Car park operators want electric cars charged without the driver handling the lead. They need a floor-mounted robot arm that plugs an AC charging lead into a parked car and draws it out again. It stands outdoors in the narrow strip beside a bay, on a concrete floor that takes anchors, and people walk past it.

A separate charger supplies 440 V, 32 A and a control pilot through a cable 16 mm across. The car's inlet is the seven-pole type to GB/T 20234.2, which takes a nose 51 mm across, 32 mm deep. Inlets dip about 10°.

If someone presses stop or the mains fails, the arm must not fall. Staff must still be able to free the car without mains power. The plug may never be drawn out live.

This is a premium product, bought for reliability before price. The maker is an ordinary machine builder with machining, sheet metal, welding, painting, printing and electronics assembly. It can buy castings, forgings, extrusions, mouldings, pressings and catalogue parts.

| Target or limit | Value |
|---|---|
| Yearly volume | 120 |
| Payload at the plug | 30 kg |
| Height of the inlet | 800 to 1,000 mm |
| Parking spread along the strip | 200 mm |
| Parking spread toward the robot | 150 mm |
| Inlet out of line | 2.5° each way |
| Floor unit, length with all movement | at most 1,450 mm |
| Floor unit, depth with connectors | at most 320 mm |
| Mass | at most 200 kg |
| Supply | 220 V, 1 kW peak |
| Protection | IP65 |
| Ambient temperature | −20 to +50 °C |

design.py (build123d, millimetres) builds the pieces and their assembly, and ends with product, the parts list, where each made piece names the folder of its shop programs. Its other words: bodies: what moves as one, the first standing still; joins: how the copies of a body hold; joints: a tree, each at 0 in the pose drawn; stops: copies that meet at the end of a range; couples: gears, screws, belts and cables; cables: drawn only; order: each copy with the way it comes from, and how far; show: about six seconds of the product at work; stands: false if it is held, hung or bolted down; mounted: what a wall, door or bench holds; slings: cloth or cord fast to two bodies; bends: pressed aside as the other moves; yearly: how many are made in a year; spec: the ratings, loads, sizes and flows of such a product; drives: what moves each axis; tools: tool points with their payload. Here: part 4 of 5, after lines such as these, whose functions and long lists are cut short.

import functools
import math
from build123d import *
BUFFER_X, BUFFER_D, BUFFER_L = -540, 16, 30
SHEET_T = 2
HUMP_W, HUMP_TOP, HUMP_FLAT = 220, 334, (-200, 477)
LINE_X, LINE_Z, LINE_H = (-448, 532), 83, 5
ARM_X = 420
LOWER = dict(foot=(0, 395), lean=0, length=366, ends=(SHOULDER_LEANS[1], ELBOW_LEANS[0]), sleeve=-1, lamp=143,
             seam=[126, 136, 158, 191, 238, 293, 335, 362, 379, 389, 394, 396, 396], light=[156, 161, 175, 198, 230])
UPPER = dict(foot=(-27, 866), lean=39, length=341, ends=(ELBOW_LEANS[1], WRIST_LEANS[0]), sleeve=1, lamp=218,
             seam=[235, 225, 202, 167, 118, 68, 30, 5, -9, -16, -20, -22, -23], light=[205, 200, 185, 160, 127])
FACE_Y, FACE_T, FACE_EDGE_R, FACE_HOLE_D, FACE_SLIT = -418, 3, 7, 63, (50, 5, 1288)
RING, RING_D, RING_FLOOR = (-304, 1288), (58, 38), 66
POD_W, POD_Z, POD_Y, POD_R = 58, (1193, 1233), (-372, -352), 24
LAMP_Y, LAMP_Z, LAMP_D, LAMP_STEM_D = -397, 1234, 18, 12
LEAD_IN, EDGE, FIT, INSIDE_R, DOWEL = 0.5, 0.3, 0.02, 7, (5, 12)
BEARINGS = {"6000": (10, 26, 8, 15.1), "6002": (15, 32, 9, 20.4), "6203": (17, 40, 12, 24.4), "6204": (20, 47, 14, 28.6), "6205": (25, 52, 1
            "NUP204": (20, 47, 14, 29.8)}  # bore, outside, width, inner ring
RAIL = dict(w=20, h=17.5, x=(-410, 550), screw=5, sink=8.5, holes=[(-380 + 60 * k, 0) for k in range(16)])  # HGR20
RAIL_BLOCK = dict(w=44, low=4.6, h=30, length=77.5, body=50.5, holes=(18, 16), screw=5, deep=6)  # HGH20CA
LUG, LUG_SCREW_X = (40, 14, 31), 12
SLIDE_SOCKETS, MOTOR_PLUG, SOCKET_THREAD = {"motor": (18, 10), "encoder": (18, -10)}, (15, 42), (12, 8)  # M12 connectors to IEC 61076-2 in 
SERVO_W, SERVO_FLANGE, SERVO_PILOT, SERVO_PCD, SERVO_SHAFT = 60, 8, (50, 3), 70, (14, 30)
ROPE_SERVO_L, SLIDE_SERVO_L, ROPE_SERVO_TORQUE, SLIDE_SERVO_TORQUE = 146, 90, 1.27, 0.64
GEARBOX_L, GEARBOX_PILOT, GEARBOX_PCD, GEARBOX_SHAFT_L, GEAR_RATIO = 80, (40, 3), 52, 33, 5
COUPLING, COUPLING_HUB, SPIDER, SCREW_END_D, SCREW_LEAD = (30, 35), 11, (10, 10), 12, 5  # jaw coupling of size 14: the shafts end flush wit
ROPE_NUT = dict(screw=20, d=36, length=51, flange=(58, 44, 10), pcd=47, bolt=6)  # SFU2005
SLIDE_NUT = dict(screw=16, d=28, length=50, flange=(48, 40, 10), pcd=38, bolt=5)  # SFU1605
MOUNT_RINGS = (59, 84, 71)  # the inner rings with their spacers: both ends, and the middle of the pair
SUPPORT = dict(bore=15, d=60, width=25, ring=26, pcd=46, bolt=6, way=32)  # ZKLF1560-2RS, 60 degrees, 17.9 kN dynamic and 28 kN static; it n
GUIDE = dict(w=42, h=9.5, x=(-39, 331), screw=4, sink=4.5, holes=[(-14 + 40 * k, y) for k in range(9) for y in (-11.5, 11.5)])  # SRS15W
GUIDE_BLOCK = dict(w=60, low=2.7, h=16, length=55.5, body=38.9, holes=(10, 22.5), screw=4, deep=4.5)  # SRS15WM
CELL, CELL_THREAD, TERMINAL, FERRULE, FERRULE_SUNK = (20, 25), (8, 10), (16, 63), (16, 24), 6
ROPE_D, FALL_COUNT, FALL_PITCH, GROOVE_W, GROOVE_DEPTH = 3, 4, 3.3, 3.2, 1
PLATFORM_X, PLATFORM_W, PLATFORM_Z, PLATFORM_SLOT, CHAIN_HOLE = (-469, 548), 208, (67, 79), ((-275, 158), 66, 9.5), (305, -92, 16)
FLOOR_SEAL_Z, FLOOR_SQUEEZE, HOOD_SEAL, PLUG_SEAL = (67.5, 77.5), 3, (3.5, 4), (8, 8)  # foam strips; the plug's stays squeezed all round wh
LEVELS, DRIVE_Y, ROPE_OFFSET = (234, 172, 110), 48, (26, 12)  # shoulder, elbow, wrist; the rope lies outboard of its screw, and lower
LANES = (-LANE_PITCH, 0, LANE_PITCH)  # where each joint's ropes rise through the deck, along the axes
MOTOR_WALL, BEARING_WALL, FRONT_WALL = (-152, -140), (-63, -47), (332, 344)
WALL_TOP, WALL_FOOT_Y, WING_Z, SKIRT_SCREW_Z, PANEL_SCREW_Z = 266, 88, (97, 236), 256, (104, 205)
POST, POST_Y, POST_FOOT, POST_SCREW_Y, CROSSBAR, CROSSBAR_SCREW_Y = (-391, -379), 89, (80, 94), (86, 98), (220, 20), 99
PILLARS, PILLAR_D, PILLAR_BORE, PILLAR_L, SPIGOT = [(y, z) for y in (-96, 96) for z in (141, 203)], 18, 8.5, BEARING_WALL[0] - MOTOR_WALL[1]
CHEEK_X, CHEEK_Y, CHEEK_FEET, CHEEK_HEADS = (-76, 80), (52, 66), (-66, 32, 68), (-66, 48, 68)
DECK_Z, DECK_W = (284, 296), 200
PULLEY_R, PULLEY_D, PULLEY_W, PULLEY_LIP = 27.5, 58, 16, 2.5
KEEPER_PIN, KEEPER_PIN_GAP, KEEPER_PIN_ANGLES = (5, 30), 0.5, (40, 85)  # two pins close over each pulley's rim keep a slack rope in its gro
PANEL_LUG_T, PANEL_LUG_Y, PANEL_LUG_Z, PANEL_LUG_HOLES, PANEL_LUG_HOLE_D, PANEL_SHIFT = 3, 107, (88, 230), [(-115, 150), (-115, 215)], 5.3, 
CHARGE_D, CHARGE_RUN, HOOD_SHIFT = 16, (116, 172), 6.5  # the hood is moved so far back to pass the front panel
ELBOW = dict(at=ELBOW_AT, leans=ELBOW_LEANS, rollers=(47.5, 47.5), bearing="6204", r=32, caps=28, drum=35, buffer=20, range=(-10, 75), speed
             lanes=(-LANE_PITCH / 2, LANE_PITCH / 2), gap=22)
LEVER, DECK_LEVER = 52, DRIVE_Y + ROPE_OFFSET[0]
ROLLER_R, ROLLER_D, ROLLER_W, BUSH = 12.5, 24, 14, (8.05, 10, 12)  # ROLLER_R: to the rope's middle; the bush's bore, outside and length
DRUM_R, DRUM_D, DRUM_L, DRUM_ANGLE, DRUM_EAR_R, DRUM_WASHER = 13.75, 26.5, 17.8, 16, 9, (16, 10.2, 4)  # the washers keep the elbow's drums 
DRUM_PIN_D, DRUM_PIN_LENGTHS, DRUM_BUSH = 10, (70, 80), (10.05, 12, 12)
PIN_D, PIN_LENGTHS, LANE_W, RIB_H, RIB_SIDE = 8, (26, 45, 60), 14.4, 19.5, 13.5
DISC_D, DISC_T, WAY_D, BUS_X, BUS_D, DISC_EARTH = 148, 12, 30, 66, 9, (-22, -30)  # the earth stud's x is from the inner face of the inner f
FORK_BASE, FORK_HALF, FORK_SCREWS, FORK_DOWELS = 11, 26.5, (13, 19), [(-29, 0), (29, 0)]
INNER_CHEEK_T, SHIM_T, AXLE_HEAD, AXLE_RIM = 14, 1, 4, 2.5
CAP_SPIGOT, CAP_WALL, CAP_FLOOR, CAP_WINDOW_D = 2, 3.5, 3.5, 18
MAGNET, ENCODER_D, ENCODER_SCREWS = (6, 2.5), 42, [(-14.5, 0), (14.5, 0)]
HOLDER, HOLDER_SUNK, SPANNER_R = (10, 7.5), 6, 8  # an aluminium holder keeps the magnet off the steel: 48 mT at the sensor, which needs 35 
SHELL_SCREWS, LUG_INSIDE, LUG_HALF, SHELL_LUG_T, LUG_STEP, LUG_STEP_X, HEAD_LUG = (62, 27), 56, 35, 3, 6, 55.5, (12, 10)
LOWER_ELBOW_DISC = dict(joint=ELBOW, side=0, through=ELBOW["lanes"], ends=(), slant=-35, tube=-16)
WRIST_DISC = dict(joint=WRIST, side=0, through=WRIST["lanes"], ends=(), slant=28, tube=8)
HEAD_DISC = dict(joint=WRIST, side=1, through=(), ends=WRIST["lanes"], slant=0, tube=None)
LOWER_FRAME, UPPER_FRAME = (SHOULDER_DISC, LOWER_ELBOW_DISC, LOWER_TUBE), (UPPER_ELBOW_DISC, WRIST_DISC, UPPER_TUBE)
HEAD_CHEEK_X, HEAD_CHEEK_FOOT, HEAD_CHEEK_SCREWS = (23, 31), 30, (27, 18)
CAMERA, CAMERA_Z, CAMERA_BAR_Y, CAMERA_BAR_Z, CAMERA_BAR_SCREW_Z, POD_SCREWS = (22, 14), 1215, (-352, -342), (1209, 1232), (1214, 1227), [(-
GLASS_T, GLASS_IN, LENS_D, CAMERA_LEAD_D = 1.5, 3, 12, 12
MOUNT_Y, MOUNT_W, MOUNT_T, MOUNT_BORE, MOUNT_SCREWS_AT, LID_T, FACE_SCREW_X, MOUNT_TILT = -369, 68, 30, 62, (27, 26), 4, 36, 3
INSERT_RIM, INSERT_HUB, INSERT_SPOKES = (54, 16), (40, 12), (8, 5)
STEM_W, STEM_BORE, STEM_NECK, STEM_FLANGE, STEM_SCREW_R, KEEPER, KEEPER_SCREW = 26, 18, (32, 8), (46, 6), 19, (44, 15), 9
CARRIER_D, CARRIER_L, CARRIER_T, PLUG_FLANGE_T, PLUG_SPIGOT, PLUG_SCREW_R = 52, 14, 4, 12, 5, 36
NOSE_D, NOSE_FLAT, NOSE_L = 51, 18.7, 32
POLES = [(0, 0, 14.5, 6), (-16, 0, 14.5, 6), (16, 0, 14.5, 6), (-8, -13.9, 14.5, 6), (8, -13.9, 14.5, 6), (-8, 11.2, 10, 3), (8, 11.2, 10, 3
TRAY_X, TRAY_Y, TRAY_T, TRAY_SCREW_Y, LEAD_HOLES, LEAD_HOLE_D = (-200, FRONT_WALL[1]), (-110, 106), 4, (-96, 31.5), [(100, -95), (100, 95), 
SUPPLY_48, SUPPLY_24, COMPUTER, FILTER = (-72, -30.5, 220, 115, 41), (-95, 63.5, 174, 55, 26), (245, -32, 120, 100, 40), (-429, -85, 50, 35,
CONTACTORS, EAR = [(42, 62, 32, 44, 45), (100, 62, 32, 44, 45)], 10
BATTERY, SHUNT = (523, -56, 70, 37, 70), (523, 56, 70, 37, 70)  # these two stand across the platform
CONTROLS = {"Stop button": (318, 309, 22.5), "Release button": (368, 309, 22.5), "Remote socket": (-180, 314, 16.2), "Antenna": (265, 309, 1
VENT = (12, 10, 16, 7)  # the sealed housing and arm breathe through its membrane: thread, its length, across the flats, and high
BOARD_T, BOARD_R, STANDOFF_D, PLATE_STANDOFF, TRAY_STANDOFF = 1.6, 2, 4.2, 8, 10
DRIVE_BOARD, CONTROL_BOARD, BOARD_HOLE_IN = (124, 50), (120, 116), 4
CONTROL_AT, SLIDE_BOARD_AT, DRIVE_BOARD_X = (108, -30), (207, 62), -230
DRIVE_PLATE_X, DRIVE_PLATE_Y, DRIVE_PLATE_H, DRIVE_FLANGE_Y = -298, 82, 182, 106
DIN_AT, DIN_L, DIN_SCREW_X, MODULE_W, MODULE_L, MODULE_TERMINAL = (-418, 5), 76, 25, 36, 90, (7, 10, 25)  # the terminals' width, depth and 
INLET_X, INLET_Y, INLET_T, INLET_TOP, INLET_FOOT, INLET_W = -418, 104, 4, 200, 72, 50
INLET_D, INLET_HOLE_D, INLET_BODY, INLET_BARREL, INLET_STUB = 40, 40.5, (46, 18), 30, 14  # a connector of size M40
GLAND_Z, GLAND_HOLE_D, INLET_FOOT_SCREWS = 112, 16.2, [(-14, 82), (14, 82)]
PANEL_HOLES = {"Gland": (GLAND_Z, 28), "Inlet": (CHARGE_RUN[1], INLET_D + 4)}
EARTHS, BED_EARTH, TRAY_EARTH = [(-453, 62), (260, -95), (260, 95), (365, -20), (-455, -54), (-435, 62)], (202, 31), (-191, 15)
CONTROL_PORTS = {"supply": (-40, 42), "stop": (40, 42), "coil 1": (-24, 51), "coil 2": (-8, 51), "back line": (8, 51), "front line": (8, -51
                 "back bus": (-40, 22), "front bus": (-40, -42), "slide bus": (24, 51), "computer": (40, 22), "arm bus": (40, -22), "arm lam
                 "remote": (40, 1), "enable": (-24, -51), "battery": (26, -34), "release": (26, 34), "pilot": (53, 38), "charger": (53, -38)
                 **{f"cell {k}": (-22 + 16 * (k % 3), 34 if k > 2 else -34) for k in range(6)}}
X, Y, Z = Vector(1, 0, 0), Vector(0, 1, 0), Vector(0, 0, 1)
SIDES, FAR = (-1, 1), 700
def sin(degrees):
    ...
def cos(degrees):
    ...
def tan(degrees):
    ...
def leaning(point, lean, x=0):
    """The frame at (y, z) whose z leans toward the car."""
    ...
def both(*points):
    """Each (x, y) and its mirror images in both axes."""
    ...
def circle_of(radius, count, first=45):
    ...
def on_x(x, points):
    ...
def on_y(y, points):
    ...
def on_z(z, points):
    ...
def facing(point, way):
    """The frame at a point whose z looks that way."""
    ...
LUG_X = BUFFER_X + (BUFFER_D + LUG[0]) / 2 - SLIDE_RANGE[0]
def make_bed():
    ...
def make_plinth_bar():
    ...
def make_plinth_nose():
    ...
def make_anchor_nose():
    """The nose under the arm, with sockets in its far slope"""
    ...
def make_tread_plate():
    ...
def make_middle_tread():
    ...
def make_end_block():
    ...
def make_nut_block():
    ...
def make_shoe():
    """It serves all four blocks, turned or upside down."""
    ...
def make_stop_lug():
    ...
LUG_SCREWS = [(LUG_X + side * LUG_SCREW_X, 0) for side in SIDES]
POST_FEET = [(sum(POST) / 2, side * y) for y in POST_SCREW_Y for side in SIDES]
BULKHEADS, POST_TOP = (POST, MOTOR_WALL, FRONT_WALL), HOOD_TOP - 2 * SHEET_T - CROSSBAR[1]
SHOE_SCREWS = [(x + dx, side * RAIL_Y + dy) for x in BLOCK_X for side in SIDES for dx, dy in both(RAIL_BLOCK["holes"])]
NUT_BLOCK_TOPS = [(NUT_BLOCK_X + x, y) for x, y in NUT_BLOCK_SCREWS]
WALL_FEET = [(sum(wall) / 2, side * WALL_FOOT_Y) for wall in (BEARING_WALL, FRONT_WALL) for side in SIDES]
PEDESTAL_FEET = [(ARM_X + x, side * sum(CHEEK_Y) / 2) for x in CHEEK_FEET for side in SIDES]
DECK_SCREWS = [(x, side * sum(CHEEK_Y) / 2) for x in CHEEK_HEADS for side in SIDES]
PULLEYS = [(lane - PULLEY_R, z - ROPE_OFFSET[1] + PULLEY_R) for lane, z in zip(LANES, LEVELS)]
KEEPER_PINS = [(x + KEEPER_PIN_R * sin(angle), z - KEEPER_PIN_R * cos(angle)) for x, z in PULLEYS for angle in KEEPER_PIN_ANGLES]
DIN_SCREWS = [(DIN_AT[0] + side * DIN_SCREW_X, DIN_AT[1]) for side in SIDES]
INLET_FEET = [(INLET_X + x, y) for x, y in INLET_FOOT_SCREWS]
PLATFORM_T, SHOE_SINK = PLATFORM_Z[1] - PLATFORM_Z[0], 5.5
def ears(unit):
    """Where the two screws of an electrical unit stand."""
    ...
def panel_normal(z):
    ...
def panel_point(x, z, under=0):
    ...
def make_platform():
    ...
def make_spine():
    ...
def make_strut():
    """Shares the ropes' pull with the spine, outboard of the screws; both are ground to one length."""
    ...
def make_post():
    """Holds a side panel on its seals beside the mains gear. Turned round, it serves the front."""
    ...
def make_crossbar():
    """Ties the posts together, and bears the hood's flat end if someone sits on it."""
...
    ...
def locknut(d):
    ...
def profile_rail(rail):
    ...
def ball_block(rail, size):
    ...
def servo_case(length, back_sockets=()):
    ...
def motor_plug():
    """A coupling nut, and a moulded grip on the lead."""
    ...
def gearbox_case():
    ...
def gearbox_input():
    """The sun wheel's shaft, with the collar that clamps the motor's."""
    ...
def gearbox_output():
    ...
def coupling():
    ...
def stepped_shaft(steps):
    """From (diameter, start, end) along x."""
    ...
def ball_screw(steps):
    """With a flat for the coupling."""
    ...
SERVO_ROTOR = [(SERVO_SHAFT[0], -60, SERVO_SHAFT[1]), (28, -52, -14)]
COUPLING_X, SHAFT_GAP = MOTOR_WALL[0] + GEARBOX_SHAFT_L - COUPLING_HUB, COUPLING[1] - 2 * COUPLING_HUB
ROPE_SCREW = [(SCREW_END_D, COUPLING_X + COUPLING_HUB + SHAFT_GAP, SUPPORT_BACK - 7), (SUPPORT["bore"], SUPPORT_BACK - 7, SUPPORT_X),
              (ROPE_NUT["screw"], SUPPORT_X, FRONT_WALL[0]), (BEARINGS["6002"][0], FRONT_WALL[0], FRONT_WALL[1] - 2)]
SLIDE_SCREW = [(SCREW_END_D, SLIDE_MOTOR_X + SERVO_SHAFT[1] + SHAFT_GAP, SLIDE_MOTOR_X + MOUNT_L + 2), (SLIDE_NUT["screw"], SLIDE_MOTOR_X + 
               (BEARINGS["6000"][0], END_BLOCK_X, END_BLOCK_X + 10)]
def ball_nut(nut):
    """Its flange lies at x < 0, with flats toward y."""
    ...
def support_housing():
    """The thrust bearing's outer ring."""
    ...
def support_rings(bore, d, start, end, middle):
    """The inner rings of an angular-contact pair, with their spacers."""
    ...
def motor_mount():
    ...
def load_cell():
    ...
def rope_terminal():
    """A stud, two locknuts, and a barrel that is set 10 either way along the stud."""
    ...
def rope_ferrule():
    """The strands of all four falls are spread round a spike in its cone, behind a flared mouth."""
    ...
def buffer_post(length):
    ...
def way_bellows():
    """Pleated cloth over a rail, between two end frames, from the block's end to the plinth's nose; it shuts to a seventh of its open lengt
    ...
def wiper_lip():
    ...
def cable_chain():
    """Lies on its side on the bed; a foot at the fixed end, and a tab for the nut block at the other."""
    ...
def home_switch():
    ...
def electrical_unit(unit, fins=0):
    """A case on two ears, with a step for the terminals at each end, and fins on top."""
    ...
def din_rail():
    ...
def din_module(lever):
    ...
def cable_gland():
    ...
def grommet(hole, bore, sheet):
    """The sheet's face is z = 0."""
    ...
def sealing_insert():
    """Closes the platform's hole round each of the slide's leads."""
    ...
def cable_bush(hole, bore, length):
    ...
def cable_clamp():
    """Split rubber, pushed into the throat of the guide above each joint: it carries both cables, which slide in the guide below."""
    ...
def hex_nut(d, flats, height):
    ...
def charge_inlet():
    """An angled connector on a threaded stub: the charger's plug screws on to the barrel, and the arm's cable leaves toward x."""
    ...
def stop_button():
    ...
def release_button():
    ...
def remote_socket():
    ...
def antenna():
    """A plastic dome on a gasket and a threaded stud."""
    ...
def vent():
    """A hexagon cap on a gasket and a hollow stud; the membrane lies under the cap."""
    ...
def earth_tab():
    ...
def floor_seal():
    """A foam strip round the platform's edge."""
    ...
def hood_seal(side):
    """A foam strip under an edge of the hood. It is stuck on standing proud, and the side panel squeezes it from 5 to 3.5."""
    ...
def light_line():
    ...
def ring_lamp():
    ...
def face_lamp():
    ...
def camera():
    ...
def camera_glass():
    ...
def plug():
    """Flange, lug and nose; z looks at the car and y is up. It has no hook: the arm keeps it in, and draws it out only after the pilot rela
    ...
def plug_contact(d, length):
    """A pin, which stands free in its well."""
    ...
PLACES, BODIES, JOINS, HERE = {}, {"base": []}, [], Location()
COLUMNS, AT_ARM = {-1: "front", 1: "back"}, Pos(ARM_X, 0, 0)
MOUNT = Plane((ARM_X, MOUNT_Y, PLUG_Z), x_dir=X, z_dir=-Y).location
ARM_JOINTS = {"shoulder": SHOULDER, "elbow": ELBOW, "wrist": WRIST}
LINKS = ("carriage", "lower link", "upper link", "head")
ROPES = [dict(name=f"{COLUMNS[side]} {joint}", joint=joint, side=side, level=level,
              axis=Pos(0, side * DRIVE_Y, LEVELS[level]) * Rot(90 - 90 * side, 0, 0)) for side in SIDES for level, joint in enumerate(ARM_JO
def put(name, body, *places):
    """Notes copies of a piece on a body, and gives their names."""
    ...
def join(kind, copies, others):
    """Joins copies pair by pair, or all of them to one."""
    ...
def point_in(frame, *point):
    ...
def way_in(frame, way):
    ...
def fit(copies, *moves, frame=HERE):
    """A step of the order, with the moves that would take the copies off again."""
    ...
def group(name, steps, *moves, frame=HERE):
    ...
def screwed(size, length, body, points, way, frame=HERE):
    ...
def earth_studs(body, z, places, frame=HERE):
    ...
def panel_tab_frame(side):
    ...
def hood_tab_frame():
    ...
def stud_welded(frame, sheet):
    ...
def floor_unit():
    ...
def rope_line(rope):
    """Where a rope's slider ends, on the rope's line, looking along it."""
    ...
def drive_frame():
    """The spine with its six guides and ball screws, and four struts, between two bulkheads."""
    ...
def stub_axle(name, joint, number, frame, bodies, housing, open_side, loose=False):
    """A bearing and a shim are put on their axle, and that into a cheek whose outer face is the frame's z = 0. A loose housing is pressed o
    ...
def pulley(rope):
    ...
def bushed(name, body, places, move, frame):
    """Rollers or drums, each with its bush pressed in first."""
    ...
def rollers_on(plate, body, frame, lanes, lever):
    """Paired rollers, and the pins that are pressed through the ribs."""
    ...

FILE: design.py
def fork_on(plate, body, name, side):
    joint = ARM_JOINTS[name]
    frame = fork_frame(joint, side)
    foot = frame * Pos(0, 0, -fork_height(joint, side))
    clevis, guide = put(f"{name.title()} {('outer', 'inner')[side]} fork", body, frame), put("Cable guide", body, foot)
    steps = [fit(join("press", put("Dowel", body, *[foot * Pos(x, y, -DOWEL[1] / 2) for x, y in FORK_DOWELS]), plate), Z * 30, frame=frame),
             fit(clevis, Z * 30, frame=frame),
             screwed(6, 20, body, on_z(FORK_BASE, both(FORK_SCREWS)), Z, foot),
             fit(join("snap", join("press", guide, clevis), plate), Z * 30, frame=frame)]
    if side:
        steps.append(fit(join("press", put("Cable clamp", body, foot), guide), Z * 30, frame=frame))
    else:
        steps.append(fit(put("Buffer" if joint["buffer"] == BUFFER_L else "Short buffer", body, *[foot * Pos(x, y, 0) for x, y in buffer_places(joint)]), Z * 15, frame=frame))
    if side and joint["drum"]:
        axis = frame * facing((0, *drum_place(joint)), X)
        length = max(size for size in DRUM_PIN_LENGTHS if size <= 2 * inner_cheek(joint)[1])
        steps += [step for lane in joint["lanes"] for step in bushed("Rope drum", body, [axis * Pos(0, 0, lane)], Z * 40, frame)]
        if joint is ELBOW:
            steps.append(fit(put("Drum washer", body, *[axis * facing((0, 0, side * (joint["gap"] - DRUM_WASHER[2])), Z * side) for side in SIDES]), Z * 40, frame=frame))
        steps.append(fit(join("press", put(f"Roller pin {length}", body, axis * Pos(0, 0, -length / 2)), clevis), X * (length + 5)))
    return steps


def board_on(name, frame, size, height):
    """A board on standoffs whose sheet's far face is the frame's z = 0."""
    return [fit(put(name, "carriage", frame * Pos(0, 0, height)), Z * 20, frame=frame),
            screwed(3, 6, "carriage", on_z(height + BOARD_T, board_holes(size)), Z, frame)]


def standoffs(sheet, frames, size, height):
    places = [frame * Pos(x, y, 0) for frame in frames for x, y in board_holes(size)]
    return fit(join("press", put(f"Standoff {height}", "carriage", *places), sheet), -Z * (height + 4), frame=frames[0])


def drive_board_frame(rope):
    return facing((DRIVE_BOARD_X, rope["side"] * DRIVE_PLATE_Y, LEVELS[rope["level"]]), Y * rope["side"])


def lug_pins(wall, plate):
    """The pins on which the front panel hangs."""
    return fit(join("press", put("Dowel", "carriage", *[facing(point, X) for point in on_x(wall[1] - DOWEL[1] / 2, PANEL_LUG_HOLES)]), plate), X * 20)


def motors():
    wall = put("Motor wall", "carriage", HERE)
    steps = [fit(wall), lug_pins(MOTOR_WALL, wall)]
    for rope in ROPES:
        spindle, shaft = f"{rope['name']} screw", f"{rope['name']} rotor"
        geared, flanged = rope["axis"] * Pos(MOTOR_WALL[0], 0, 0), rope["axis"] * Pos(MOTOR_WALL[0] - GEARBOX_L, 0, 0)
        rope["input"], rope["output"] = put("Gearbox input", shaft, geared), put("Gearbox output", spindle, geared)
        rope["motor"], rope["rotor"] = put("Rope motor", "carriage", flanged), put("Rope rotor", shaft, flanged)
        clutch = join("clamp", join("clamp", put("Coupling", spindle, rope["axis"] * Pos(COUPLING_X, 0, 0)), rope["output"]), rope["screw"])
        steps += [fit(put("Gearbox", "carriage", geared) + rope["input"] + rope["output"], -X * 40),
                  screwed(5, 20, "carriage", on_x(MOTOR_WALL[1], circle_of(GEARBOX_PCD / 2, 4)), X, rope["axis"]),
                  fit(rope["motor"] + join("clamp", rope["rotor"], rope["input"]), -X * 40),
                  screwed(5, 20, "carriage", on_x(-SERVO_FLANGE, circle_of(SERVO_PCD / 2, 4)), -X, flanged),
                  fit(clutch, X * 30)]
    return steps


def keeper_pins(side, cheek):
    """They are driven in, flush with the cheek's inside, once the shoes' screws under them are tight."""
    pins = put("Keeper pin", "carriage", *[AT_ARM * facing(point, Y * side) for point in on_y(side * CHEEK_Y[0], KEEPER_PINS)])
    return fit(join("press", pins, [cheek]), Y * side * 20)


def carriage():
    under, top = PLATFORM_Z
    platform, posts = put("Platform", "carriage", HERE), put("Post", "carriage", *[Pos(sum(POST) / 2, 0, 0) * Rot(0, 0, 90 - 90 * side) for side in SIDES])
    cheeks = put("Pedestal cheek", "carriage", *[Pos(ARM_X, side * sum(CHEEK_Y) / 2, 0) for side in SIDES])
    frame = [fit(platform), *earth_studs("carriage", top, EARTHS),
             fit(join("glue", put("Floor seal", "carriage", HERE), platform), -Z * 20),
             fit(join("press", put("Platform bush", "carriage", Pos(*CHAIN_HOLE[:2], top)), platform), Z * 20),
             fit(put("Stop lug", "carriage", Pos(LUG_X, 0, under - LUG[2])), -Z * 20),
             screwed(5, 35, "carriage", on_z(under - LUG[2] + 6, LUG_SCREWS), -Z),
             fit(posts, Z * 30),
             screwed(5, 20, "carriage", on_z(under, POST_FEET), -Z),
             lug_pins(POST, posts[:1]),
             *group("drive frame", drive_frame(), Z * 30),
             screwed(6, 25, "carriage", on_z(under, WALL_FEET), -Z),
             fit(cheeks, Z * 220),
             screwed(8, 25, "carriage", on_z(under, PEDESTAL_FEET), -Z)]
    deck, deck_at = put("Deck", "carriage", Pos(ARM_X, 0, DECK_Z[1])), Pos(ARM_X, 0, DECK_Z[1])
    steps = [*group("platform", frame, Z * 60),
             screwed(5, 35, "carriage", on_z(top - SHOE_SINK, SHOE_SCREWS), Z),
             fit(screwed(5, 16, "carriage", on_z(top - SHOE_SINK, NUT_BLOCK_TOPS), Z)["put"], Z * 25, X * 40, Z * 200),  # the front sliders are run back for the key
             *[keeper_pins(side, cheek) for side, cheek in zip(SIDES, cheeks)],
             *[step for rope in ROPES for step in pulley(rope)],
             *group("deck", [fit(deck), *rollers_on(deck, "carriage", deck_at, LANES, DECK_LEVER), *fork_on(deck, "carriage", "shoulder", 0)], Z * 30),
             screwed(8, 25, "carriage", on_z(0, DECK_SCREWS), Z, deck_at),
             fit(put("Pillar", "carriage", *[facing((MOTOR_WALL[1], y, z), X) for y, z in PILLARS]), -X * 70),
             *group("motors", motors(), -X * 25, Z * 200)]
    for side in SIDES:
        plate = put("Drive plate", "carriage", Pos(0, 0, LEVELS[1]) * Rot(90 - 90 * side, 0, 0))
        frames = [drive_board_frame(rope) for rope in ROPES if rope["side"] == side]
        steps += [*group(f"{COLUMNS[side]} drive plate", [fit(plate), standoffs(plate, frames, DRIVE_BOARD, PLATE_STANDOFF)], Y * side * 50),
                  screwed(8, 120, "carriage", [(MOTOR_WALL[0] - SHEET_T, y, z) for y, z in PILLARS if y * side > 0], -X),
                  *[step for frame in frames for step in board_on("Drive board", frame, DRIVE_BOARD, PLATE_STANDOFF)]]
    return steps

def electrics():
    top, floor = WALL_TOP + TRAY_T, PLATFORM_Z[1]
    tray, rail = put("Tray", "carriage", Pos(0, 0, WALL_TOP)), put("DIN rail", "carriage", Pos(*DIN_AT, floor) * Rot(0, 0, 90))
    boards = [("Control board", Pos(*CONTROL_AT, WALL_TOP), CONTROL_BOARD), ("Drive board", Pos(*SLIDE_BOARD_AT, WALL_TOP) * Rot(0, 0, 180), DRIVE_BOARD)]
    units = [("Drive supply", SUPPLY_48), ("Logic supply", SUPPLY_24), ("Computer", COMPUTER), *[("Contactor", unit) for unit in CONTACTORS]]
    modules = [put(name, "carriage", Pos(DIN_AT[0] + side * MODULE_W / 2, DIN_AT[1], floor) * Rot(0, 0, 90)) for name, side in (("Breaker", 1), ("Surge protector", -1))]
    gland, inlet = facing((INLET_X, INLET_Y, GLAND_Z), Y), Pos(INLET_X, INLET_Y, CHARGE_RUN[1])
    return [
        *group("tray", [fit(tray), *[standoffs(tray, [frame], size, TRAY_STANDOFF) for _, frame, size in boards],
                        fit(join("snap", put("Tray grommet", "carriage", *[Pos(x, y, top) for x, y in LEAD_HOLES]), tray), Z * 20)], Z * 30),
        screwed(4, 10, "carriage", on_z(top, TRAY_SCREWS), Z),
        *[fit(put(name, "carriage", Pos(*unit[:2], top)), Z * 60) for name, unit in units],
        screwed(4, 6, "carriage", on_z(top + 2, TRAY_EARS), Z),
        *earth_studs("carriage", top, [TRAY_EARTH]),
        *[step for board in boards for step in board_on(*board, TRAY_STANDOFF)],
        fit(put("Mains filter", "carriage", Pos(*FILTER[:2], floor)), Z * 200),
        *[fit(put(name, "carriage", Pos(*unit[:2], floor) * Rot(0, 0, 90)), Z * 250) for name, unit in (("Release battery", BATTERY), ("Shunt regulator", SHUNT))],
        screwed(4, 10, "carriage", on_z(floor + 2, ears(FILTER) + ears(BATTERY) + ears(SHUNT)), Z),
        fit(rail, Z * 200),
        screwed(4, 10, "carriage", on_z(floor + 1, DIN_SCREWS), Z),
        *[fit(join("clamp", module, rail), -X * 100) for module in modules],
        *group("inlet", [fit(put("Inlet bracket", "carriage", Pos(INLET_X, 0, 0))),
                         fit(put("Cable gland", "carriage", gland), Y * 20),
                         fit(put("Gland nut", "carriage", gland * facing((0, 0, -INLET_T), -Z)), -Y * 20),
                         fit(put("Charge inlet", "carriage", inlet), Y * 20),
                         fit(put("Inlet nut", "carriage", inlet * facing((0, -INLET_T, 0), -Y) * Rot(0, 0, 90)), -Y * 20)], Y * 60),
        screwed(5, 12, "carriage", on_z(floor + INLET_T, INLET_FEET), Z),
        fit(put("Crossbar", "carriage", Pos(sum(POST) / 2, 0, POST_TOP)), Z * 30),
        screwed(4, 25, "carriage", [(sum(POST) / 2, side * CROSSBAR_SCREW_Y, POST_TOP + CROSSBAR[1] - 5) for side in SIDES], Z)]


def side_cover(side):
    """A side panel with its light line. So that no screw shows, the front one slides on to four pins, and is screwed at the arm's end from inside."""
    panel = put(f"{COLUMNS[side].title()} panel", "carriage", HERE)
    line = put("Light line", "carriage", Pos(sum(LINE_X) / 2, 0, 0) * Rot(0, 0, 90 - 90 * side))
    if side < 0:
        fittings = [fit(join("weld", put("Panel lug", "carriage", *[Plane.YZ.offset(wall[1]).location for wall in BULKHEADS]), panel), Y * 30)]
        fixed = [screwed(5, 12, "carriage", on_x(FRONT_WALL[1] + PANEL_LUG_T, PANEL_LUG_HOLES), X)]
    else:
        fittings = [fit(join("snap", put(f"{name} grommet", "carriage", facing(panel_point(INLET_X, z), panel_normal(z))), panel), panel_normal(z) * 20) for name, (z, _) in PANEL_HOLES.items()]
        fixed = [fit(put("Button screw", "carriage", *[facing(panel_point(sum(wall) / 2, z), panel_normal(z)) for wall in BULKHEADS]), panel_normal(z) * 15) for z in PANEL_SCREW_Z]
    steps = [fit(panel), stud_welded(panel_tab_frame(side), panel), *fittings, fit(join("glue", line, panel), Y * side * 20)]
    return [*group(f"{COLUMNS[side]} side", steps, *[X * PANEL_SHIFT] * (side < 0), Y * side * 60), *fixed]


def hood():
    band, hump = put("Hood band", "carriage", HERE), put("Hump band", "carriage", HERE)
    cheeks = [put(f"{COLUMNS[side].title()} cheek", "carriage", Plane.XZ.offset(-side * HUMP_W / 2 - SHEET_T * (side < 0)).location) for side in SIDES]
    join("weld", hump, band)
    raised = [fit(hump), *[fit(join("weld", join("weld", cheek, band), hump), Y * side * 20) for cheek, side in zip(cheeks, SIDES)]]
    steps = [fit(band), stud_welded(hood_tab_frame(), band), *group("raised back", raised, Z * 240),
             *[fit(join("glue", put(f"{COLUMNS[side].title()} hood seal", "carriage", HERE), band), Y * side * 20) for side in SIDES],
             fit(join("glue", put("Wiper lip", "carriage", HERE), band), X * 20)]
    for name in CONTROLS:
        steps += [fit(put(name, "carriage", control_frame(name)), Y * 50),
                  fit(put(f"{name} nut", "carriage", control_frame(name) * facing((0, 0, -SHEET_T), -Z)), -Y * 50)]
    return [*group("hood", steps, Y * HOOD_SHIFT, Z * 820), screwed(5, 12, "carriage", on_y(HUMP_W / 2, SKIRT_SCREWS), Y)]


def disc_fittings(plate, body, name, disc):
    """A disc's rollers, the stops of the ropes that end at it, its link's earth, and its fork."""
    frame = disc_frame(disc)
    steps = rollers_on(plate, body, frame, lanes_of(disc), LEVER)
    for lane in disc["ends"]:
        for rope in [rope for rope in ROPES if rope["joint"] == name]:
            rope["ferrule"] = put("Rope ferrule", body, frame * facing((lane, -rope["side"] * LEVER, FERRULE_SUNK - DISC_T), -Z))
            steps.append(fit(rope["ferrule"], -Z * (FERRULE_SUNK + 0.5), Y * -rope["side"] * 30, frame=frame))
    if disc["side"]:
        steps += earth_studs(body, 0, [earth_place(disc)], frame)
    return steps + fork_on(plate, body, name, disc["side"])


def pivot(name):
    """Closes a joint: on each side a stub axle in its bearing and a cap, and on the right the encoder."""
    joint, below, above = ARM_JOINTS[name], *LINKS[list(ARM_JOINTS).index(name):][:2]
    number, steps = joint["bearing"], []
    for side in SIDES:
        cheek = fork_frame(joint, 0) * facing((side * inner_cheek(joint)[1], 0, 0), X * side)
        head = cheek * Pos(0, 0, SHIM_T + BEARINGS[number][2])
        capped = head * Pos(0, 0, CAP_SPIGOT)
        steps += stub_axle(f"{name} {('left', 'right')[side > 0]}", name, number, cheek, (above, below), [f"{name.title()} outer fork-1"], -1 if joint["drum"] else 1)
        if side > 0:
            axle_name, floor = f"{name.title()} axle", head * Pos(0, 0, AXLE_HEAD - HOLDER_SUNK)
            holder = join("glue", put("Magnet holder", above, floor), [f"{axle_name}-{len(PLACES[axle_name])}"])
            steps += [fit(holder, X * 20), fit(join("glue", put("Magnet", above, floor * Pos(0, 0, HOLDER[1] - MAGNET[1])), holder), X * 20)]
        steps += [fit(put(f"{name.title()} cap", below, capped), X * side * 20), screwed(3, 12, below, on_z(CAP_T, circle_of(joint["caps"], 4)), Z, capped)]
    return steps + [fit(put("Encoder board", below, capped * Pos(0, 0, CAP_T)), X * 20), screwed(2.5, 5, below, on_z(CAP_T + BOARD_T, ENCODER_SCREWS), Z, capped)]


def link_skeleton(name, frame, plates, joints):
    """A tube welded between two discs, joined to the link below. The forks' seats are skimmed, and their dowel holes reamed, after welding."""
    body, axis, discs = f"{name.lower()} link", tube_course(*frame)[0], frame[:2]
    tube, plates = put(f"{name} tube", body, axis), [put(plate, body, disc_frame(disc)) for plate, disc in zip(plates, discs)]
    steps = [fit(tube), *[fit(join("weld", plate, tube), Z * 30, frame=disc_frame(disc)) for plate, disc in zip(plates, discs)]]
    for plate, joint, disc in zip(plates, joints, discs):
        steps += disc_fittings(plate, body, joint, disc)
    return [*group(body, steps, -Z * 90, frame=disc_frame(discs[0])), *pivot(joints[0])]


def link_skin(name, link, disc):
    """The bonded shells, slid over the skeleton and screwed to its upper disc."""
    body, frame, seated = f"{name.lower()} link", link_frame(link), disc_frame(disc) * Pos(0, 0, -LUG_STEP)
    inner, outer, light = (put(f"{name} {part}", body, frame) for part in ("shell", "sleeve", "light"))
    lugs = put(f"{name} lug", body, seated, seated * Pos(0, 0, SHELL_LUG_T) * Rot(0, 180, 0))
    top, other = (outer, inner)[::link["sleeve"]]
    steps = [fit(top), fit(join("weld", lugs, top), Z * 100, frame=frame),
             fit(join("glue", other, top), -Z * 400, frame=frame),
             *group(f"{name.lower()} light", [fit(join("glue", light, inner)), fit(join("glue", put("Lamp strip", body, frame * Pos(0, 0, link["lamp"])), light), Y * 20, frame=frame)],
                    -Y * 60, frame=frame)]
    return [*group(f"{name.lower()} skin", steps, Z * 520, frame=frame), screwed(4, 10, body, on_z(SHELL_LUG_T, both(SHELL_SCREWS)), Z, seated)]


def plug_mount(shell):
    housing, insert = put("Mount housing", "head", MOUNT), put("Elastic insert", "head", MOUNT * Pos(0, 0, MOUNT_T - INSERT_RIM[1] / 2))
    stem, carrier, back = put("Plug stem", "plug", MOUNT * Pos(0, 0, HUB_BACK)), MOUNT * Pos(0, 0, HUB_BACK + STEM_L), MOUNT * Pos(0, 0, PLUG_BACK)
    cup = put("Plug carrier", "plug", carrier)
    contacts = [copy for x, y, d, _ in POLES for copy in put("Power contact" if d > 10 else "Pilot contact", "plug", back * Pos(x, y, PLUG_L - NOSE_L))]
    return [
        *group("plug mount", [fit(housing), fit(put("Stem keeper", "plug", MOUNT * Pos(0, 0, HUB_BACK - KEEPER[1])), -Y * 35), fit(join("glue", insert, housing), -Y * 30),
                              fit(put("Mount lid", "head", MOUNT * Pos(0, 0, MOUNT_T)), -Y * 20), fit(stem, -Y * 30),
                              screwed(3, 20, "plug", on_z(HUB_BACK - KEEPER[1], both((KEEPER_SCREW, KEEPER_SCREW))), -Z, MOUNT)], -Y * 60),
        screwed(4, 40, "head", on_z(MOUNT_T + LID_T, MOUNT_CORNERS), Z, MOUNT),
        fit(join("glue", put("Face plate", "head", AT_ARM), shell), -Y * 40),  # bedded in sealant
        screwed(3, 16, "head", on_z(MOUNT_Y - FACE_Y - 4, both((FACE_SCREW_X, 0))), Z, MOUNT),
        *group("plug carrier", [fit(cup), fit(join("glue", put("Plug seal", "plug", carrier * Pos(0, 0, LEAD_IN + PLUG_SEAL[1])), cup), Y * 25)], -Y * 30),
        screwed(4, 10, "plug", on_z(CARRIER_T, circle_of(STEM_SCREW_R, 4)), Z, carrier),
        fit(join("press", put("Plug bush", "plug", carrier * Pos(0, 0, CARRIER_T)), stem), -Y * 50),
        fit(put("Plug", "plug", back) + contacts, -Y * 20),
        screwed(4, 10, "plug", on_z(6, circle_of(PLUG_SCREW_R, 4)), Z, back)]


def head():
    frame = disc_frame(HEAD_DISC)
    plate, shell, pod = put("Head disc", "head", frame), put("Head shell", "head", AT_ARM), put("Camera pod", "head", AT_ARM)
    skin = [fit(shell)]
    for side, name in zip(SIDES, ("Left", "Right")):
        skin += [fit(join("glue", put("Ring lamp", "head", facing((ARM_X + side * RING_FLOOR, *RING), X * side)), shell), X * side * 30),
                 fit(join("glue", put(f"{name} ring light", "head", AT_ARM), shell), X * side * 30)]
    bar, cheeks = put("Camera bar", "head", AT_ARM), put("Head cheek", "head", *[Pos(ARM_X + side * sum(HEAD_CHEEK_X) / 2, 0, 0) for side in SIDES])
    steps = [
        fit(plate), fit(cheeks, -Z * 20, frame=frame),
        screwed(4, 16, "head", on_z(-4.5, both(HEAD_CHEEK_SCREWS)), Z, frame),
        *disc_fittings(plate, "head", "wrist", HEAD_DISC),
        *group("camera bar", [fit(bar), fit(join("press", put("Camera bush", "head", facing((ARM_X, CAMERA_BAR_Y[1], CAMERA_Z + 2), Y)), bar), Y * 20)], -Y * 30),
        *[screwed(4, 16, "head", [(ARM_X + side * HEAD_CHEEK_X[1], sum(CAMERA_BAR_Y) / 2, z) for z in CAMERA_BAR_SCREW_Z], X * side) for side in SIDES],
        *group("head skin", skin, -Z * 220, frame=frame),
        screwed(4, 20, "head", on_z(0, both(SHELL_SCREWS)), Z, frame),
        *plug_mount(shell),
        *group("camera", [fit(join("glue", pod, shell)), fit(put("Camera", "head", AT_ARM), Y * 30)], -Y * 70),  # bedded in sealant
        screwed(3, 20, "head", on_y(POD_Y[0] + GLASS_T + 4.5, POD_SCREWS), -Y, AT_ARM),
        fit(join("glue", put("Camera glass", "head", AT_ARM), pod), -Y * 60),
        fit(join("glue", put("Face lamp", "head", facing((ARM_X, LAMP_Y, LAMP_Z), -Z)), shell), -Z * 20)]
    return [*group("head", steps, -Z * 90, frame=frame), *pivot("wrist")]


def slipped_on(name, body, over, ends):
    """A boot is drawn over a link to its joint; its cuffs are bonded, and a foot snaps into the hood."""
    copies = put(f"{name} boot", body, AT_ARM)
    for end in ends:
        join("snap" if end == "Hump band-1" else "glue", copies, [end])
    return {"put": copies, "along": over}


# Every screw is set in medium thread locker, and one that passes the skin or the platform in sealant. Earth screws are set dry, on toothed tags and bare, masked lands.
# The boots' cuffs are bonded inside the shells with a sealant that peels.
# Service: the back panel comes off with six screws. With two more out and the boot's foot pushed through its hole, the hood rises up the lower link, off the tray
# and off the front panel's two screws. The ropes are taken up at their terminals, looked at under the boots each year, and changed as a set with the arm on the bench.
ORDER = [
    *floor_unit(), *carriage(), *electrics(), *side_cover(-1),
    *link_skeleton("Lower", LOWER_FRAME, ("Shoulder disc", "Lower elbow disc"), ("shoulder", "elbow")), *hood(),
    *link_skin("Lower", LOWER, LOWER_ELBOW_DISC), slipped_on("Shoulder", "carriage", "Lower sleeve-1", ["Hump band-1", "Lower sleeve-1"]),
    *link_skeleton("Upper", UPPER_FRAME, ("Upper elbow disc", "Wrist disc"), ("elbow", "wrist")),
    *link_skin("Upper", UPPER, WRIST_DISC), slipped_on("Elbow", "lower link", "Upper shell-1", ["Lower shell-1", "Upper shell-1"]),
    *head(), slipped_on("Wrist", "upper link", "Upper sleeve-1", ["Upper sleeve-1", "Head shell-1"]),
    *side_cover(1)]


def placed(name, piece):
    return [place * piece for place in PLACES[name]]


if __name__ == "__main__":
    assembly = Compound(children=[
        *placed("Bed", make_bed()),  # Bed
        *placed("Nut block", make_nut_block()),  # Nut block
        *placed("End block", make_end_block()),  # End block
        *placed("Plinth bar", make_plinth_bar()),  # Plinth bar
        *placed("Plinth nose", make_plinth_nose()),  # Plinth nose
        *placed("Anchor nose", make_anchor_nose()),  # Anchor nose
        *placed("Tread plate", make_tread_plate()),  # Tread plate
        *placed("Middle tread", make_middle_tread()),  # Middle tread
        *placed("Shoe", make_shoe()),  # Shoe
        *placed("Platform", make_platform()),  # Platform
        *placed("Stop lug", make_stop_lug()),  # Stop lug
        *placed("Post", make_post()),  # Post
        *placed("Crossbar", make_crossbar()),  # Crossbar
        *placed("Spine", make_spine()),  # Spine
        *placed("Slider", make_slider()),  # Slider
        *placed("Bearing wall", make_bearing_wall()),  # Bearing wall
        *placed("Front wall", make_front_wall()),  # Front wall
        *placed("Strut", make_strut()),  # Strut
        *placed("Pedestal cheek", make_pedestal_cheek()),  # Pedestal cheek
        *placed("Deck", make_deck()),  # Deck
        *placed("Pulley", make_pulley()),  # Pulley
        *placed("Elbow axle", make_elbow_axle()),  # Elbow axle
        *placed("Roller", make_roller()),  # Roller
        *placed("Shoulder outer fork", make_shoulder_outer_fork()),  # Shoulder outer fork
        *placed("Cable guide", make_cable_guide()),  # Cable guide
        *placed("Pillar", make_pillar()),  # Pillar
        *placed("Motor wall", make_motor_wall()),  # Motor wall
        *placed("Drive plate", make_drive_plate()),  # Drive plate
        *placed("Drive board", make_drive_board()),  # Drive board
        *placed("Tray", make_tray()),  # Tray
        *placed("Control board", make_control_board()),  # Control board
        *placed("Inlet bracket", make_inlet_bracket()),  # Inlet bracket
        *placed("Front panel", make_front_panel()),  # Front panel
        *placed("Panel lug", make_panel_lug()),  # Panel lug
        *placed("Lower tube", make_lower_tube()),  # Lower tube
        *placed("Shoulder disc", make_shoulder_disc()),  # Shoulder disc
        *placed("Lower elbow disc", make_lower_elbow_disc()),  # Lower elbow disc
        *placed("Shoulder inner fork", make_shoulder_inner_fork()),  # Shoulder inner fork
        *placed("Rope drum", make_rope_drum()),  # Rope drum
        *placed("Elbow outer fork", make_elbow_outer_fork()),  # Elbow outer fork
        *placed("Shoulder axle", make_shoulder_axle()),  # Shoulder axle
        *placed("Shoulder cap", make_shoulder_cap()),  # Shoulder cap
        *placed("Magnet holder", make_magnet_holder()),  # Magnet holder
        *placed("Encoder board", make_encoder_board()),  # Encoder board
        *placed("Hood band", make_hood_band()),  # Hood band
        *placed("Hump band", make_hump_band()),  # Hump band
        *placed("Front cheek", make_front_cheek()),  # Front cheek
        *placed("Back cheek", make_back_cheek()),  # Back cheek
        *placed("Lower shell", make_lower_shell()),  # Lower shell
        *placed("Lower sleeve", make_lower_sleeve()),  # Lower sleeve
        *placed("Lower light", make_lower_light()),  # Lower light
        *placed("Lower lug", make_lower_lug()),  # Lower lug
        *placed("Shoulder boot", make_shoulder_boot()),  # Shoulder boot
        *placed("Upper tube", make_upper_tube()),  # Upper tube
        *placed("Upper elbow disc", make_upper_elbow_disc()),  # Upper elbow disc
        *placed("Wrist disc", make_wrist_disc()),  # Wrist disc
        *placed("Elbow inner fork", make_elbow_inner_fork()),  # Elbow inner fork
        *placed("Wrist outer fork", make_wrist_outer_fork()),  # Wrist outer fork
        *placed("Elbow cap", make_elbow_cap()),  # Elbow cap
        *placed("Upper shell", make_upper_shell()),  # Upper shell
        *placed("Upper sleeve", make_upper_sleeve()),  # Upper sleeve
        *placed("Upper light", make_upper_light()),  # Upper light
        *placed("Upper lug", make_upper_lug()),  # Upper lug
        *placed("Elbow boot", make_elbow_boot()),  # Elbow boot
        *placed("Head disc", make_head_disc()),  # Head disc
        *placed("Head shell", make_head_shell()),  # Head shell
        *placed("Camera pod", make_camera_pod()),  # Camera pod
        *placed("Left ring light", make_left_ring_light()),  # Left ring light
        *placed("Right ring light", make_right_ring_light()),  # Right ring light
        *placed("Camera bar", make_camera_bar()),  # Camera bar
        *placed("Head cheek", make_head_cheek()),  # Head cheek
        *placed("Wrist inner fork", make_wrist_inner_fork()),  # Wrist inner fork
        *placed("Mount housing", make_mount_housing()),  # Mount housing
        *placed("Elastic insert", make_elastic_insert()),  # Elastic insert
        *placed("Plug stem", make_plug_stem()),  # Plug stem
        *placed("Plug carrier", make_plug_carrier()),  # Plug carrier
        *placed("Mount lid", make_mount_lid()),  # Mount lid
        *placed("Stem keeper", make_stem_keeper()),  # Stem keeper
        *placed("Face plate", make_face_plate()),  # Face plate
        *placed("Wrist axle", make_wrist_axle()),  # Wrist axle
        *placed("Wrist cap", make_wrist_cap()),  # Wrist cap
        *placed("Wrist boot", make_wrist_boot()),  # Wrist boot
        *placed("Back panel", make_back_panel()),  # Back panel
        *placed("Screw M2.5x5", screw(2.5, 5)),  # Screw M2.5x5
        *placed("Screw M3x6", screw(3, 6)),  # Screw M3x6
        *placed("Screw M3x12", screw(3, 12)),  # Screw M3x12
        *placed("Screw M3x16", screw(3, 16)),  # Screw M3x16
        *placed("Screw M3x20", screw(3, 20)),  # Screw M3x20
        *placed("Screw M4x6", screw(4, 6)),  # Screw M4x6
        *placed("Screw M4x10", screw(4, 10)),  # Screw M4x10
        *placed("Screw M4x16", screw(4, 16)),  # Screw M4x16
        *placed("Screw M4x20", screw(4, 20)),  # Screw M4x20
        *placed("Screw M4x25", screw(4, 25)),  # Screw M4x25
        *placed("Screw M4x40", screw(4, 40)),  # Screw M4x40
        *placed("Screw M5x12", screw(5, 12)),  # Screw M5x12
        *placed("Screw M5x16", screw(5, 16)),  # Screw M5x16
        *placed("Screw M5x20", screw(5, 20)),  # Screw M5x20
        *placed("Screw M5x30", screw(5, 30)),  # Screw M5x30
        *placed("Screw M5x35", screw(5, 35)),  # Screw M5x35
        *placed("Screw M5x50", screw(5, 50)),  # Screw M5x50
        *placed("Screw M6x16", screw(6, 16)),  # Screw M6x16
        *placed("Screw M6x20", screw(6, 20)),  # Screw M6x20
        *placed("Screw M6x25", screw(6, 25)),  # Screw M6x25
        *placed("Screw M6x30", screw(6, 30)),  # Screw M6x30
        *placed("Screw M6x35", screw(6, 35)),  # Screw M6x35
        *placed("Screw M8x25", screw(8, 25)),  # Screw M8x25
        *placed("Screw M8x120", screw(8, 120)),  # Screw M8x120
        *placed("Button screw", button_screw()),  # Button screw
        *placed("Dowel", pin(*DOWEL)),  # Dowel
        *placed("Keeper pin", pin(*KEEPER_PIN)),  # Keeper pin
        *placed("Drum washer", ring(*DRUM_WASHER[:2], 0, DRUM_WASHER[2])),  # Drum washer
        *placed("Roller pin 26", pin(PIN_D, 26)),  # Roller pin 26
        *placed("Roller pin 45", pin(PIN_D, 45)),  # Roller pin 45
        *placed("Roller pin 60", pin(PIN_D, 60)),  # Roller pin 60
        *placed("Roller pin 70", pin(DRUM_PIN_D, 70)),  # Roller pin 70
        *placed("Roller pin 80", pin(DRUM_PIN_D, 80)),  # Roller pin 80
        *placed("Roller bush", ring(BUSH[1] + FIT, BUSH[0], 0, BUSH[2])),  # Roller bush
        *placed("Drum bush", ring(DRUM_BUSH[1] + FIT, DRUM_BUSH[0], 0, DRUM_BUSH[2])),  # Drum bush
        *placed("Standoff 8", ring(STANDOFF_D, 3, 0, PLATE_STANDOFF)),  # Standoff 8
        *placed("Standoff 10", ring(STANDOFF_D, 3, 0, TRAY_STANDOFF)),  # Standoff 10
        *placed("Magnet", ring(MAGNET[0], 0, 0, MAGNET[1])),  # Magnet
        *placed("Bearing 6000 inner ring", bearing("6000", "inner")),  # Bearing 6000 inner ring
        *placed("Bearing 6000 outer ring", bearing("6000", "outer")),  # Bearing 6000 outer ring
        *placed("Bearing 6002 inner ring", bearing("6002", "inner")),  # Bearing 6002 inner ring
        *placed("Bearing 6002 outer ring", bearing("6002", "outer")),  # Bearing 6002 outer ring
        *placed("Bearing 6203 inner ring", bearing("6203", "inner")),  # Bearing 6203 inner ring
        *placed("Bearing 6203 outer ring", bearing("6203", "outer")),  # Bearing 6203 outer ring
        *placed("Bearing 6204 inner ring", bearing("6204", "inner")),  # Bearing 6204 inner ring
        *placed("Bearing 6204 outer ring", bearing("6204", "outer")),  # Bearing 6204 outer ring
        *placed("Bearing 6205 inner ring", bearing("6205", "inner")),  # Bearing 6205 inner ring
        *placed("Bearing 6205 outer ring", bearing("6205", "outer")),  # Bearing 6205 outer ring
        *placed("Bearing NUP204 inner ring", bearing("NUP204", "inner")),  # Bearing NUP204 inner ring
        *placed("Bearing NUP204 outer ring", bearing("NUP204", "outer")),  # Bearing NUP204 outer ring
        *placed("Shim 17", shim(17)),  # Shim 17
        *placed("Shim 20", shim(20)),  # Shim 20
        *placed("Shim 25", shim(25)),  # Shim 25
        *placed("Locknut KM2", locknut(15)),  # Locknut KM2
        *placed("Locknut KM3", locknut(17)),  # Locknut KM3
        *placed("Locknut KM4", locknut(20)),  # Locknut KM4
        *placed("Locknut KM5", locknut(25)),  # Locknut KM5
        *placed("Rail", profile_rail(RAIL)),  # Rail
        *placed("Rail block", ball_block(RAIL, RAIL_BLOCK)),  # Rail block
        *placed("Guide", profile_rail(GUIDE)),  # Guide
        *placed("Guide block", ball_block(GUIDE, GUIDE_BLOCK)),  # Guide block
        *placed("Slide motor", servo_case(SLIDE_SERVO_L, list(SLIDE_SOCKETS.values()))),  # Slide motor
        *placed("Motor plug", motor_plug()),  # Motor plug
        *placed("Slide rotor", stepped_shaft(SERVO_ROTOR)),  # Slide rotor
        *placed("Rope motor", servo_case(ROPE_SERVO_L)),  # Rope motor
        *placed("Rope rotor", stepped_shaft(SERVO_ROTOR)),  # Rope rotor
        *placed("Gearbox", gearbox_case()),  # Gearbox
        *placed("Gearbox input", gearbox_input()),  # Gearbox input
        *placed("Gearbox output", gearbox_output()),  # Gearbox output
        *placed("Coupling", coupling()),  # Coupling

        *placed("Slide screw", ball_screw(SLIDE_SCREW)),  # Slide screw
        *placed("Slide nut", ball_nut(SLIDE_NUT)),  # Slide nut
        *placed("Motor mount", motor_mount()),  # Motor mount
        *placed("Motor mount rings", support_rings(SCREW_END_D, 22, *MOUNT_RINGS)),  # Motor mount rings
        *placed("Rope screw", ball_screw(ROPE_SCREW)),  # Rope screw
        *placed("Rope nut", ball_nut(ROPE_NUT)),  # Rope nut
        *placed("Screw support", support_housing()),  # Screw support
        *placed("Screw support rings", support_rings(SUPPORT["bore"], SUPPORT["ring"], -SUPPORT["width"], 0, -SUPPORT["width"] / 2)),  # Screw support rings
        *placed("Load cell", load_cell()),  # Load cell
        *placed("Rope terminal", rope_terminal()),  # Rope terminal
        *placed("Rope ferrule", rope_ferrule()),  # Rope ferrule
        *placed("Buffer", buffer_post(BUFFER_L)),  # Buffer
        *placed("Short buffer", buffer_post(ELBOW["buffer"])),  # Short buffer
        *placed("Way bellows", way_bellows()),  # Way bellows
        *placed("Wiper lip", wiper_lip()),  # Wiper lip
        *placed("Cable chain", cable_chain()),  # Cable chain
        *placed("Home switch", home_switch()),  # Home switch
        *placed("Drive supply", electrical_unit(SUPPLY_48, fins=9)),  # Drive supply
        *placed("Logic supply", electrical_unit(SUPPLY_24)),  # Logic supply
        *placed("Computer", electrical_unit(COMPUTER, fins=9)),  # Computer
        *placed("Contactor", electrical_unit(CONTACTORS[0])),  # Contactor
        *placed("Mains filter", electrical_unit(FILTER)),  # Mains filter
        *placed("Release battery", electrical_unit(BATTERY)),  # Release battery
        *placed("Shunt regulator", electrical_unit(SHUNT, fins=3)),  # Shunt regulator
        *placed("DIN rail", din_rail()),  # DIN rail
        *placed("Breaker", din_module(lever=True)),  # Breaker
        *placed("Surge protector", din_module(lever=False)),  # Surge protector
        *placed("Tray grommet", grommet(LEAD_HOLE_D, 13, TRAY_T)),  # Tray grommet
        *placed("Gland grommet", grommet(PANEL_HOLES["Gland"][1], 21, SHEET_T)),  # Gland grommet
        *placed("Inlet grommet", grommet(PANEL_HOLES["Inlet"][1], INLET_D, SHEET_T)),  # Inlet grommet
        *placed("Platform bush", sealing_insert()),  # Platform bush
        *placed("Camera bush", cable_bush(CAMERA_LEAD_D, 7, 9)),  # Camera bush
        *placed("Plug bush", cable_bush(STEM_BORE, CHARGE_D + 0.4, CARRIER_T + STEM_L + KEEPER[1] + 1)),  # Plug bush
        *placed("Cable clamp", cable_clamp()),  # Cable clamp
        *placed("Earth tag", ring(10, 5.3, 0, 1)),  # Earth tag
        *placed("Earth tab", earth_tab()),  # Earth tab
        *placed("Cable gland", cable_gland()),  # Cable gland
        *placed("Gland nut", hex_nut(16, 24, 8)),  # Gland nut
        *placed("Charge inlet", charge_inlet()),  # Charge inlet
        *placed("Inlet nut", hex_nut(INLET_D, 46, 8)),  # Inlet nut
        *placed("Stop button", stop_button()),  # Stop button
        *placed("Stop button nut", hex_nut(22, 27, 5)),  # Stop button nut
        *placed("Release button", release_button()),  # Release button
        *placed("Release button nut", hex_nut(22, 27, 5)),  # Release button nut
        *placed("Remote socket", remote_socket()),  # Remote socket
        *placed("Remote socket nut", hex_nut(16, 24, 8)),  # Remote socket nut
        *placed("Antenna", antenna()),  # Antenna
        *placed("Antenna nut", hex_nut(16, 24, 8)),  # Antenna nut
        *placed("Vent", vent()),  # Vent
        *placed("Vent nut", hex_nut(VENT[0], 18, 6)),  # Vent nut
        *placed("Floor seal", floor_seal()),  # Floor seal
        *placed("Plug seal", ring(CARRIER_D + 2 * PLUG_SEAL[0], CARRIER_D, -PLUG_SEAL[1], 0)),  # Plug seal
        *placed("Front hood seal", hood_seal(-1)),  # Front hood seal
        *placed("Back hood seal", hood_seal(1)),  # Back hood seal
        *placed("Light line", light_line()),  # Light line
        *placed("Lamp strip", lamp_strip()),  # Lamp strip
        *placed("Ring lamp", ring_lamp()),  # Ring lamp
        *placed("Face lamp", face_lamp()),  # Face lamp
        *placed("Camera", camera()),  # Camera
        *placed("Camera glass", camera_glass()),  # Camera glass
        *placed("Plug", plug()),  # Plug
        *placed("Power contact", plug_contact(POLES[0][3], NOSE_L - 3)),  # Power contact
        *placed("Pilot contact", plug_contact(POLES[-1][3], NOSE_L - 8)),  # Pilot contact
    ])


# ---------------------------------------------------------------- ropes and cables
EARTH_WIRE, HOLD_WIRE, BOND_D, HOLD_D = "green-yellow plastic", "yellow plastic", 4.5, 2.5  # the arm is bonded with 6 mm2, like the charging cable's earth core
UNDER_CROSSBAR, PAST_STRUTS, CELL_LOOP = 246, 106, (97, 22, 296)  # the mains leads run between the motors; where leads drop outside the struts; a load cell's rolling loop: y, height, and the cell's furthest x


def waypoint(body, point, way):
    return [body, [round(value, 2) for value in point], [round(value, 4) for value in way.normalized()]]


def cable(d, finish, *runs, bend=4):
    """Straights between corners, with bends of so many diameters; each run is a body and its corners."""
    corners = [(run[0], Vector(*point)) for run in runs for point in run[1:]]
    legs = [b[1] - a[1] for a, b in zip(corners, corners[1:])]
    through = [waypoint(*corners[0], legs[0])]
    for (body, corner), before, after in zip(corners[1:], legs, legs[1:]):
        cut = bend * d * tan(before.get_angle(after) / 2)
        for leg, side in ((before, -1), (after, 1)):
            point = corner + leg.normalized() * cut * side
            if (point - Vector(*through[-1][1])).dot(leg.normalized()) > 1.5:
                through.append(waypoint(body, point, leg))
    if (corners[-1][1] - Vector(*through[-1][1])).length < 1.5:
        through.pop()
    return {"d": d, "finish": finish, "through": through + [waypoint(*corners[-1], legs[-1])]}


def rope_cable(rope, fall, bundled):
    """One fall, from the terminal round the pulley, through each pair of rollers square to its disc, to the ferrule."""
    side, level, line = rope["side"], rope["level"], rope_line(rope)
    x, z = PULLEYS[level]
    pairs = [(LINKS[k + up], leaning(joint["at"], joint["leans"][up], ARM_X + joint["lanes"][level - k] + fall) * Pos(0, side * (LEVER if k + up else DECK_LEVER), (2 * up - 1) * joint["rollers"][up]))
             for k, joint in enumerate(list(ARM_JOINTS.values())[:level + 1]) for up in (0, 1)]
    along = lambda frame, way: Vector(*way_in(frame, way))
    through = [*[waypoint(f"{rope['name']} slider", point_in(line, *bundled, CELL[1] + TERMINAL[1] - depth), X) for depth in (10, 0)],
               *[waypoint("carriage", (ARM_X + x + PULLEY_R * sin(a), side * (CHEEK_Y[1] + SHIM_T + PULLEY_W / 2) + fall, z - PULLEY_R * cos(a)), Vector(cos(a), 0, sin(a))) for a in (0, 45, 90)],
               waypoint("carriage", pairs[0][1].position, Z)]
    for (first, low), (last, high) in zip(pairs, pairs[1:]):
        span = high.position - low.position
        hands = [math.copysign(ROLLER_R, span.dot(along(low, Y))), math.copysign(ROLLER_R, -span.dot(along(high, Y)))]
        centres = [frame.position + along(frame, Y) * hand for frame, hand in zip((low, high), hands)]
        between = centres[1] - centres[0]
        way = between.normalized().rotate(Axis.X, math.degrees(math.asin((hands[1] - hands[0]) / between.length)))
        for body, frame, centre, hand in zip((first, last), (low, high), centres, hands):
            if way.get_angle(along(frame, Z)) > 8:
                through.append(waypoint(body, centre - way.cross(X) * hand, way))
        through.append(waypoint(last, high.position, along(high, Z)))
    through += [waypoint(last, point_in(high, bundled[0] - fall, bundled[1], ROLLER_R + DISC_T - FERRULE_SUNK + depth), along(high, Z)) for depth in (2, FERRULE[1])]
    return {"d": ROPE_D, "finish": "light grey plastic", "through": through}


def through_joints(y):
    """The runs of a cable up the middle of the three joints, so far toward the back."""
    centre = lambda joint, up, beyond: point_in(leaning(joint["at"], joint["leans"][up], ARM_X), 0, y, (2 * up - 1) * (fork_height(joint, up) + DISC_T + beyond))
    runs = []
    for k, joint in enumerate(ARM_JOINTS.values()):
        pivot_at = point_in(leaning(joint["at"], sum(joint["leans"]) / 2, ARM_X), 0, y, 0)
        runs += [(LINKS[k], *([centre(joint, 0, 2)] if k else []), pivot_at), (LINKS[k + 1], centre(joint, 1, 8))]
    return runs


def port(frame, place, d, lift=0):
    """Where a lead of a diameter meets a board."""
    return point_in(frame, *place, BOARD_T + d / 2 + lift)


def control_lead(d, name, height, *corners, runs=(), finish="black rubber"):
    """Rises from its plug on the control board to a height, and goes on from there."""
    x, y = (a + b for a, b in zip(CONTROL_AT, CONTROL_PORTS[name]))
    return cable(d, finish, ("carriage", (x, y, WALL_TOP + TRAY_STANDOFF + BOARD_T), (x, y, height), *corners), *runs, bend=3.5)
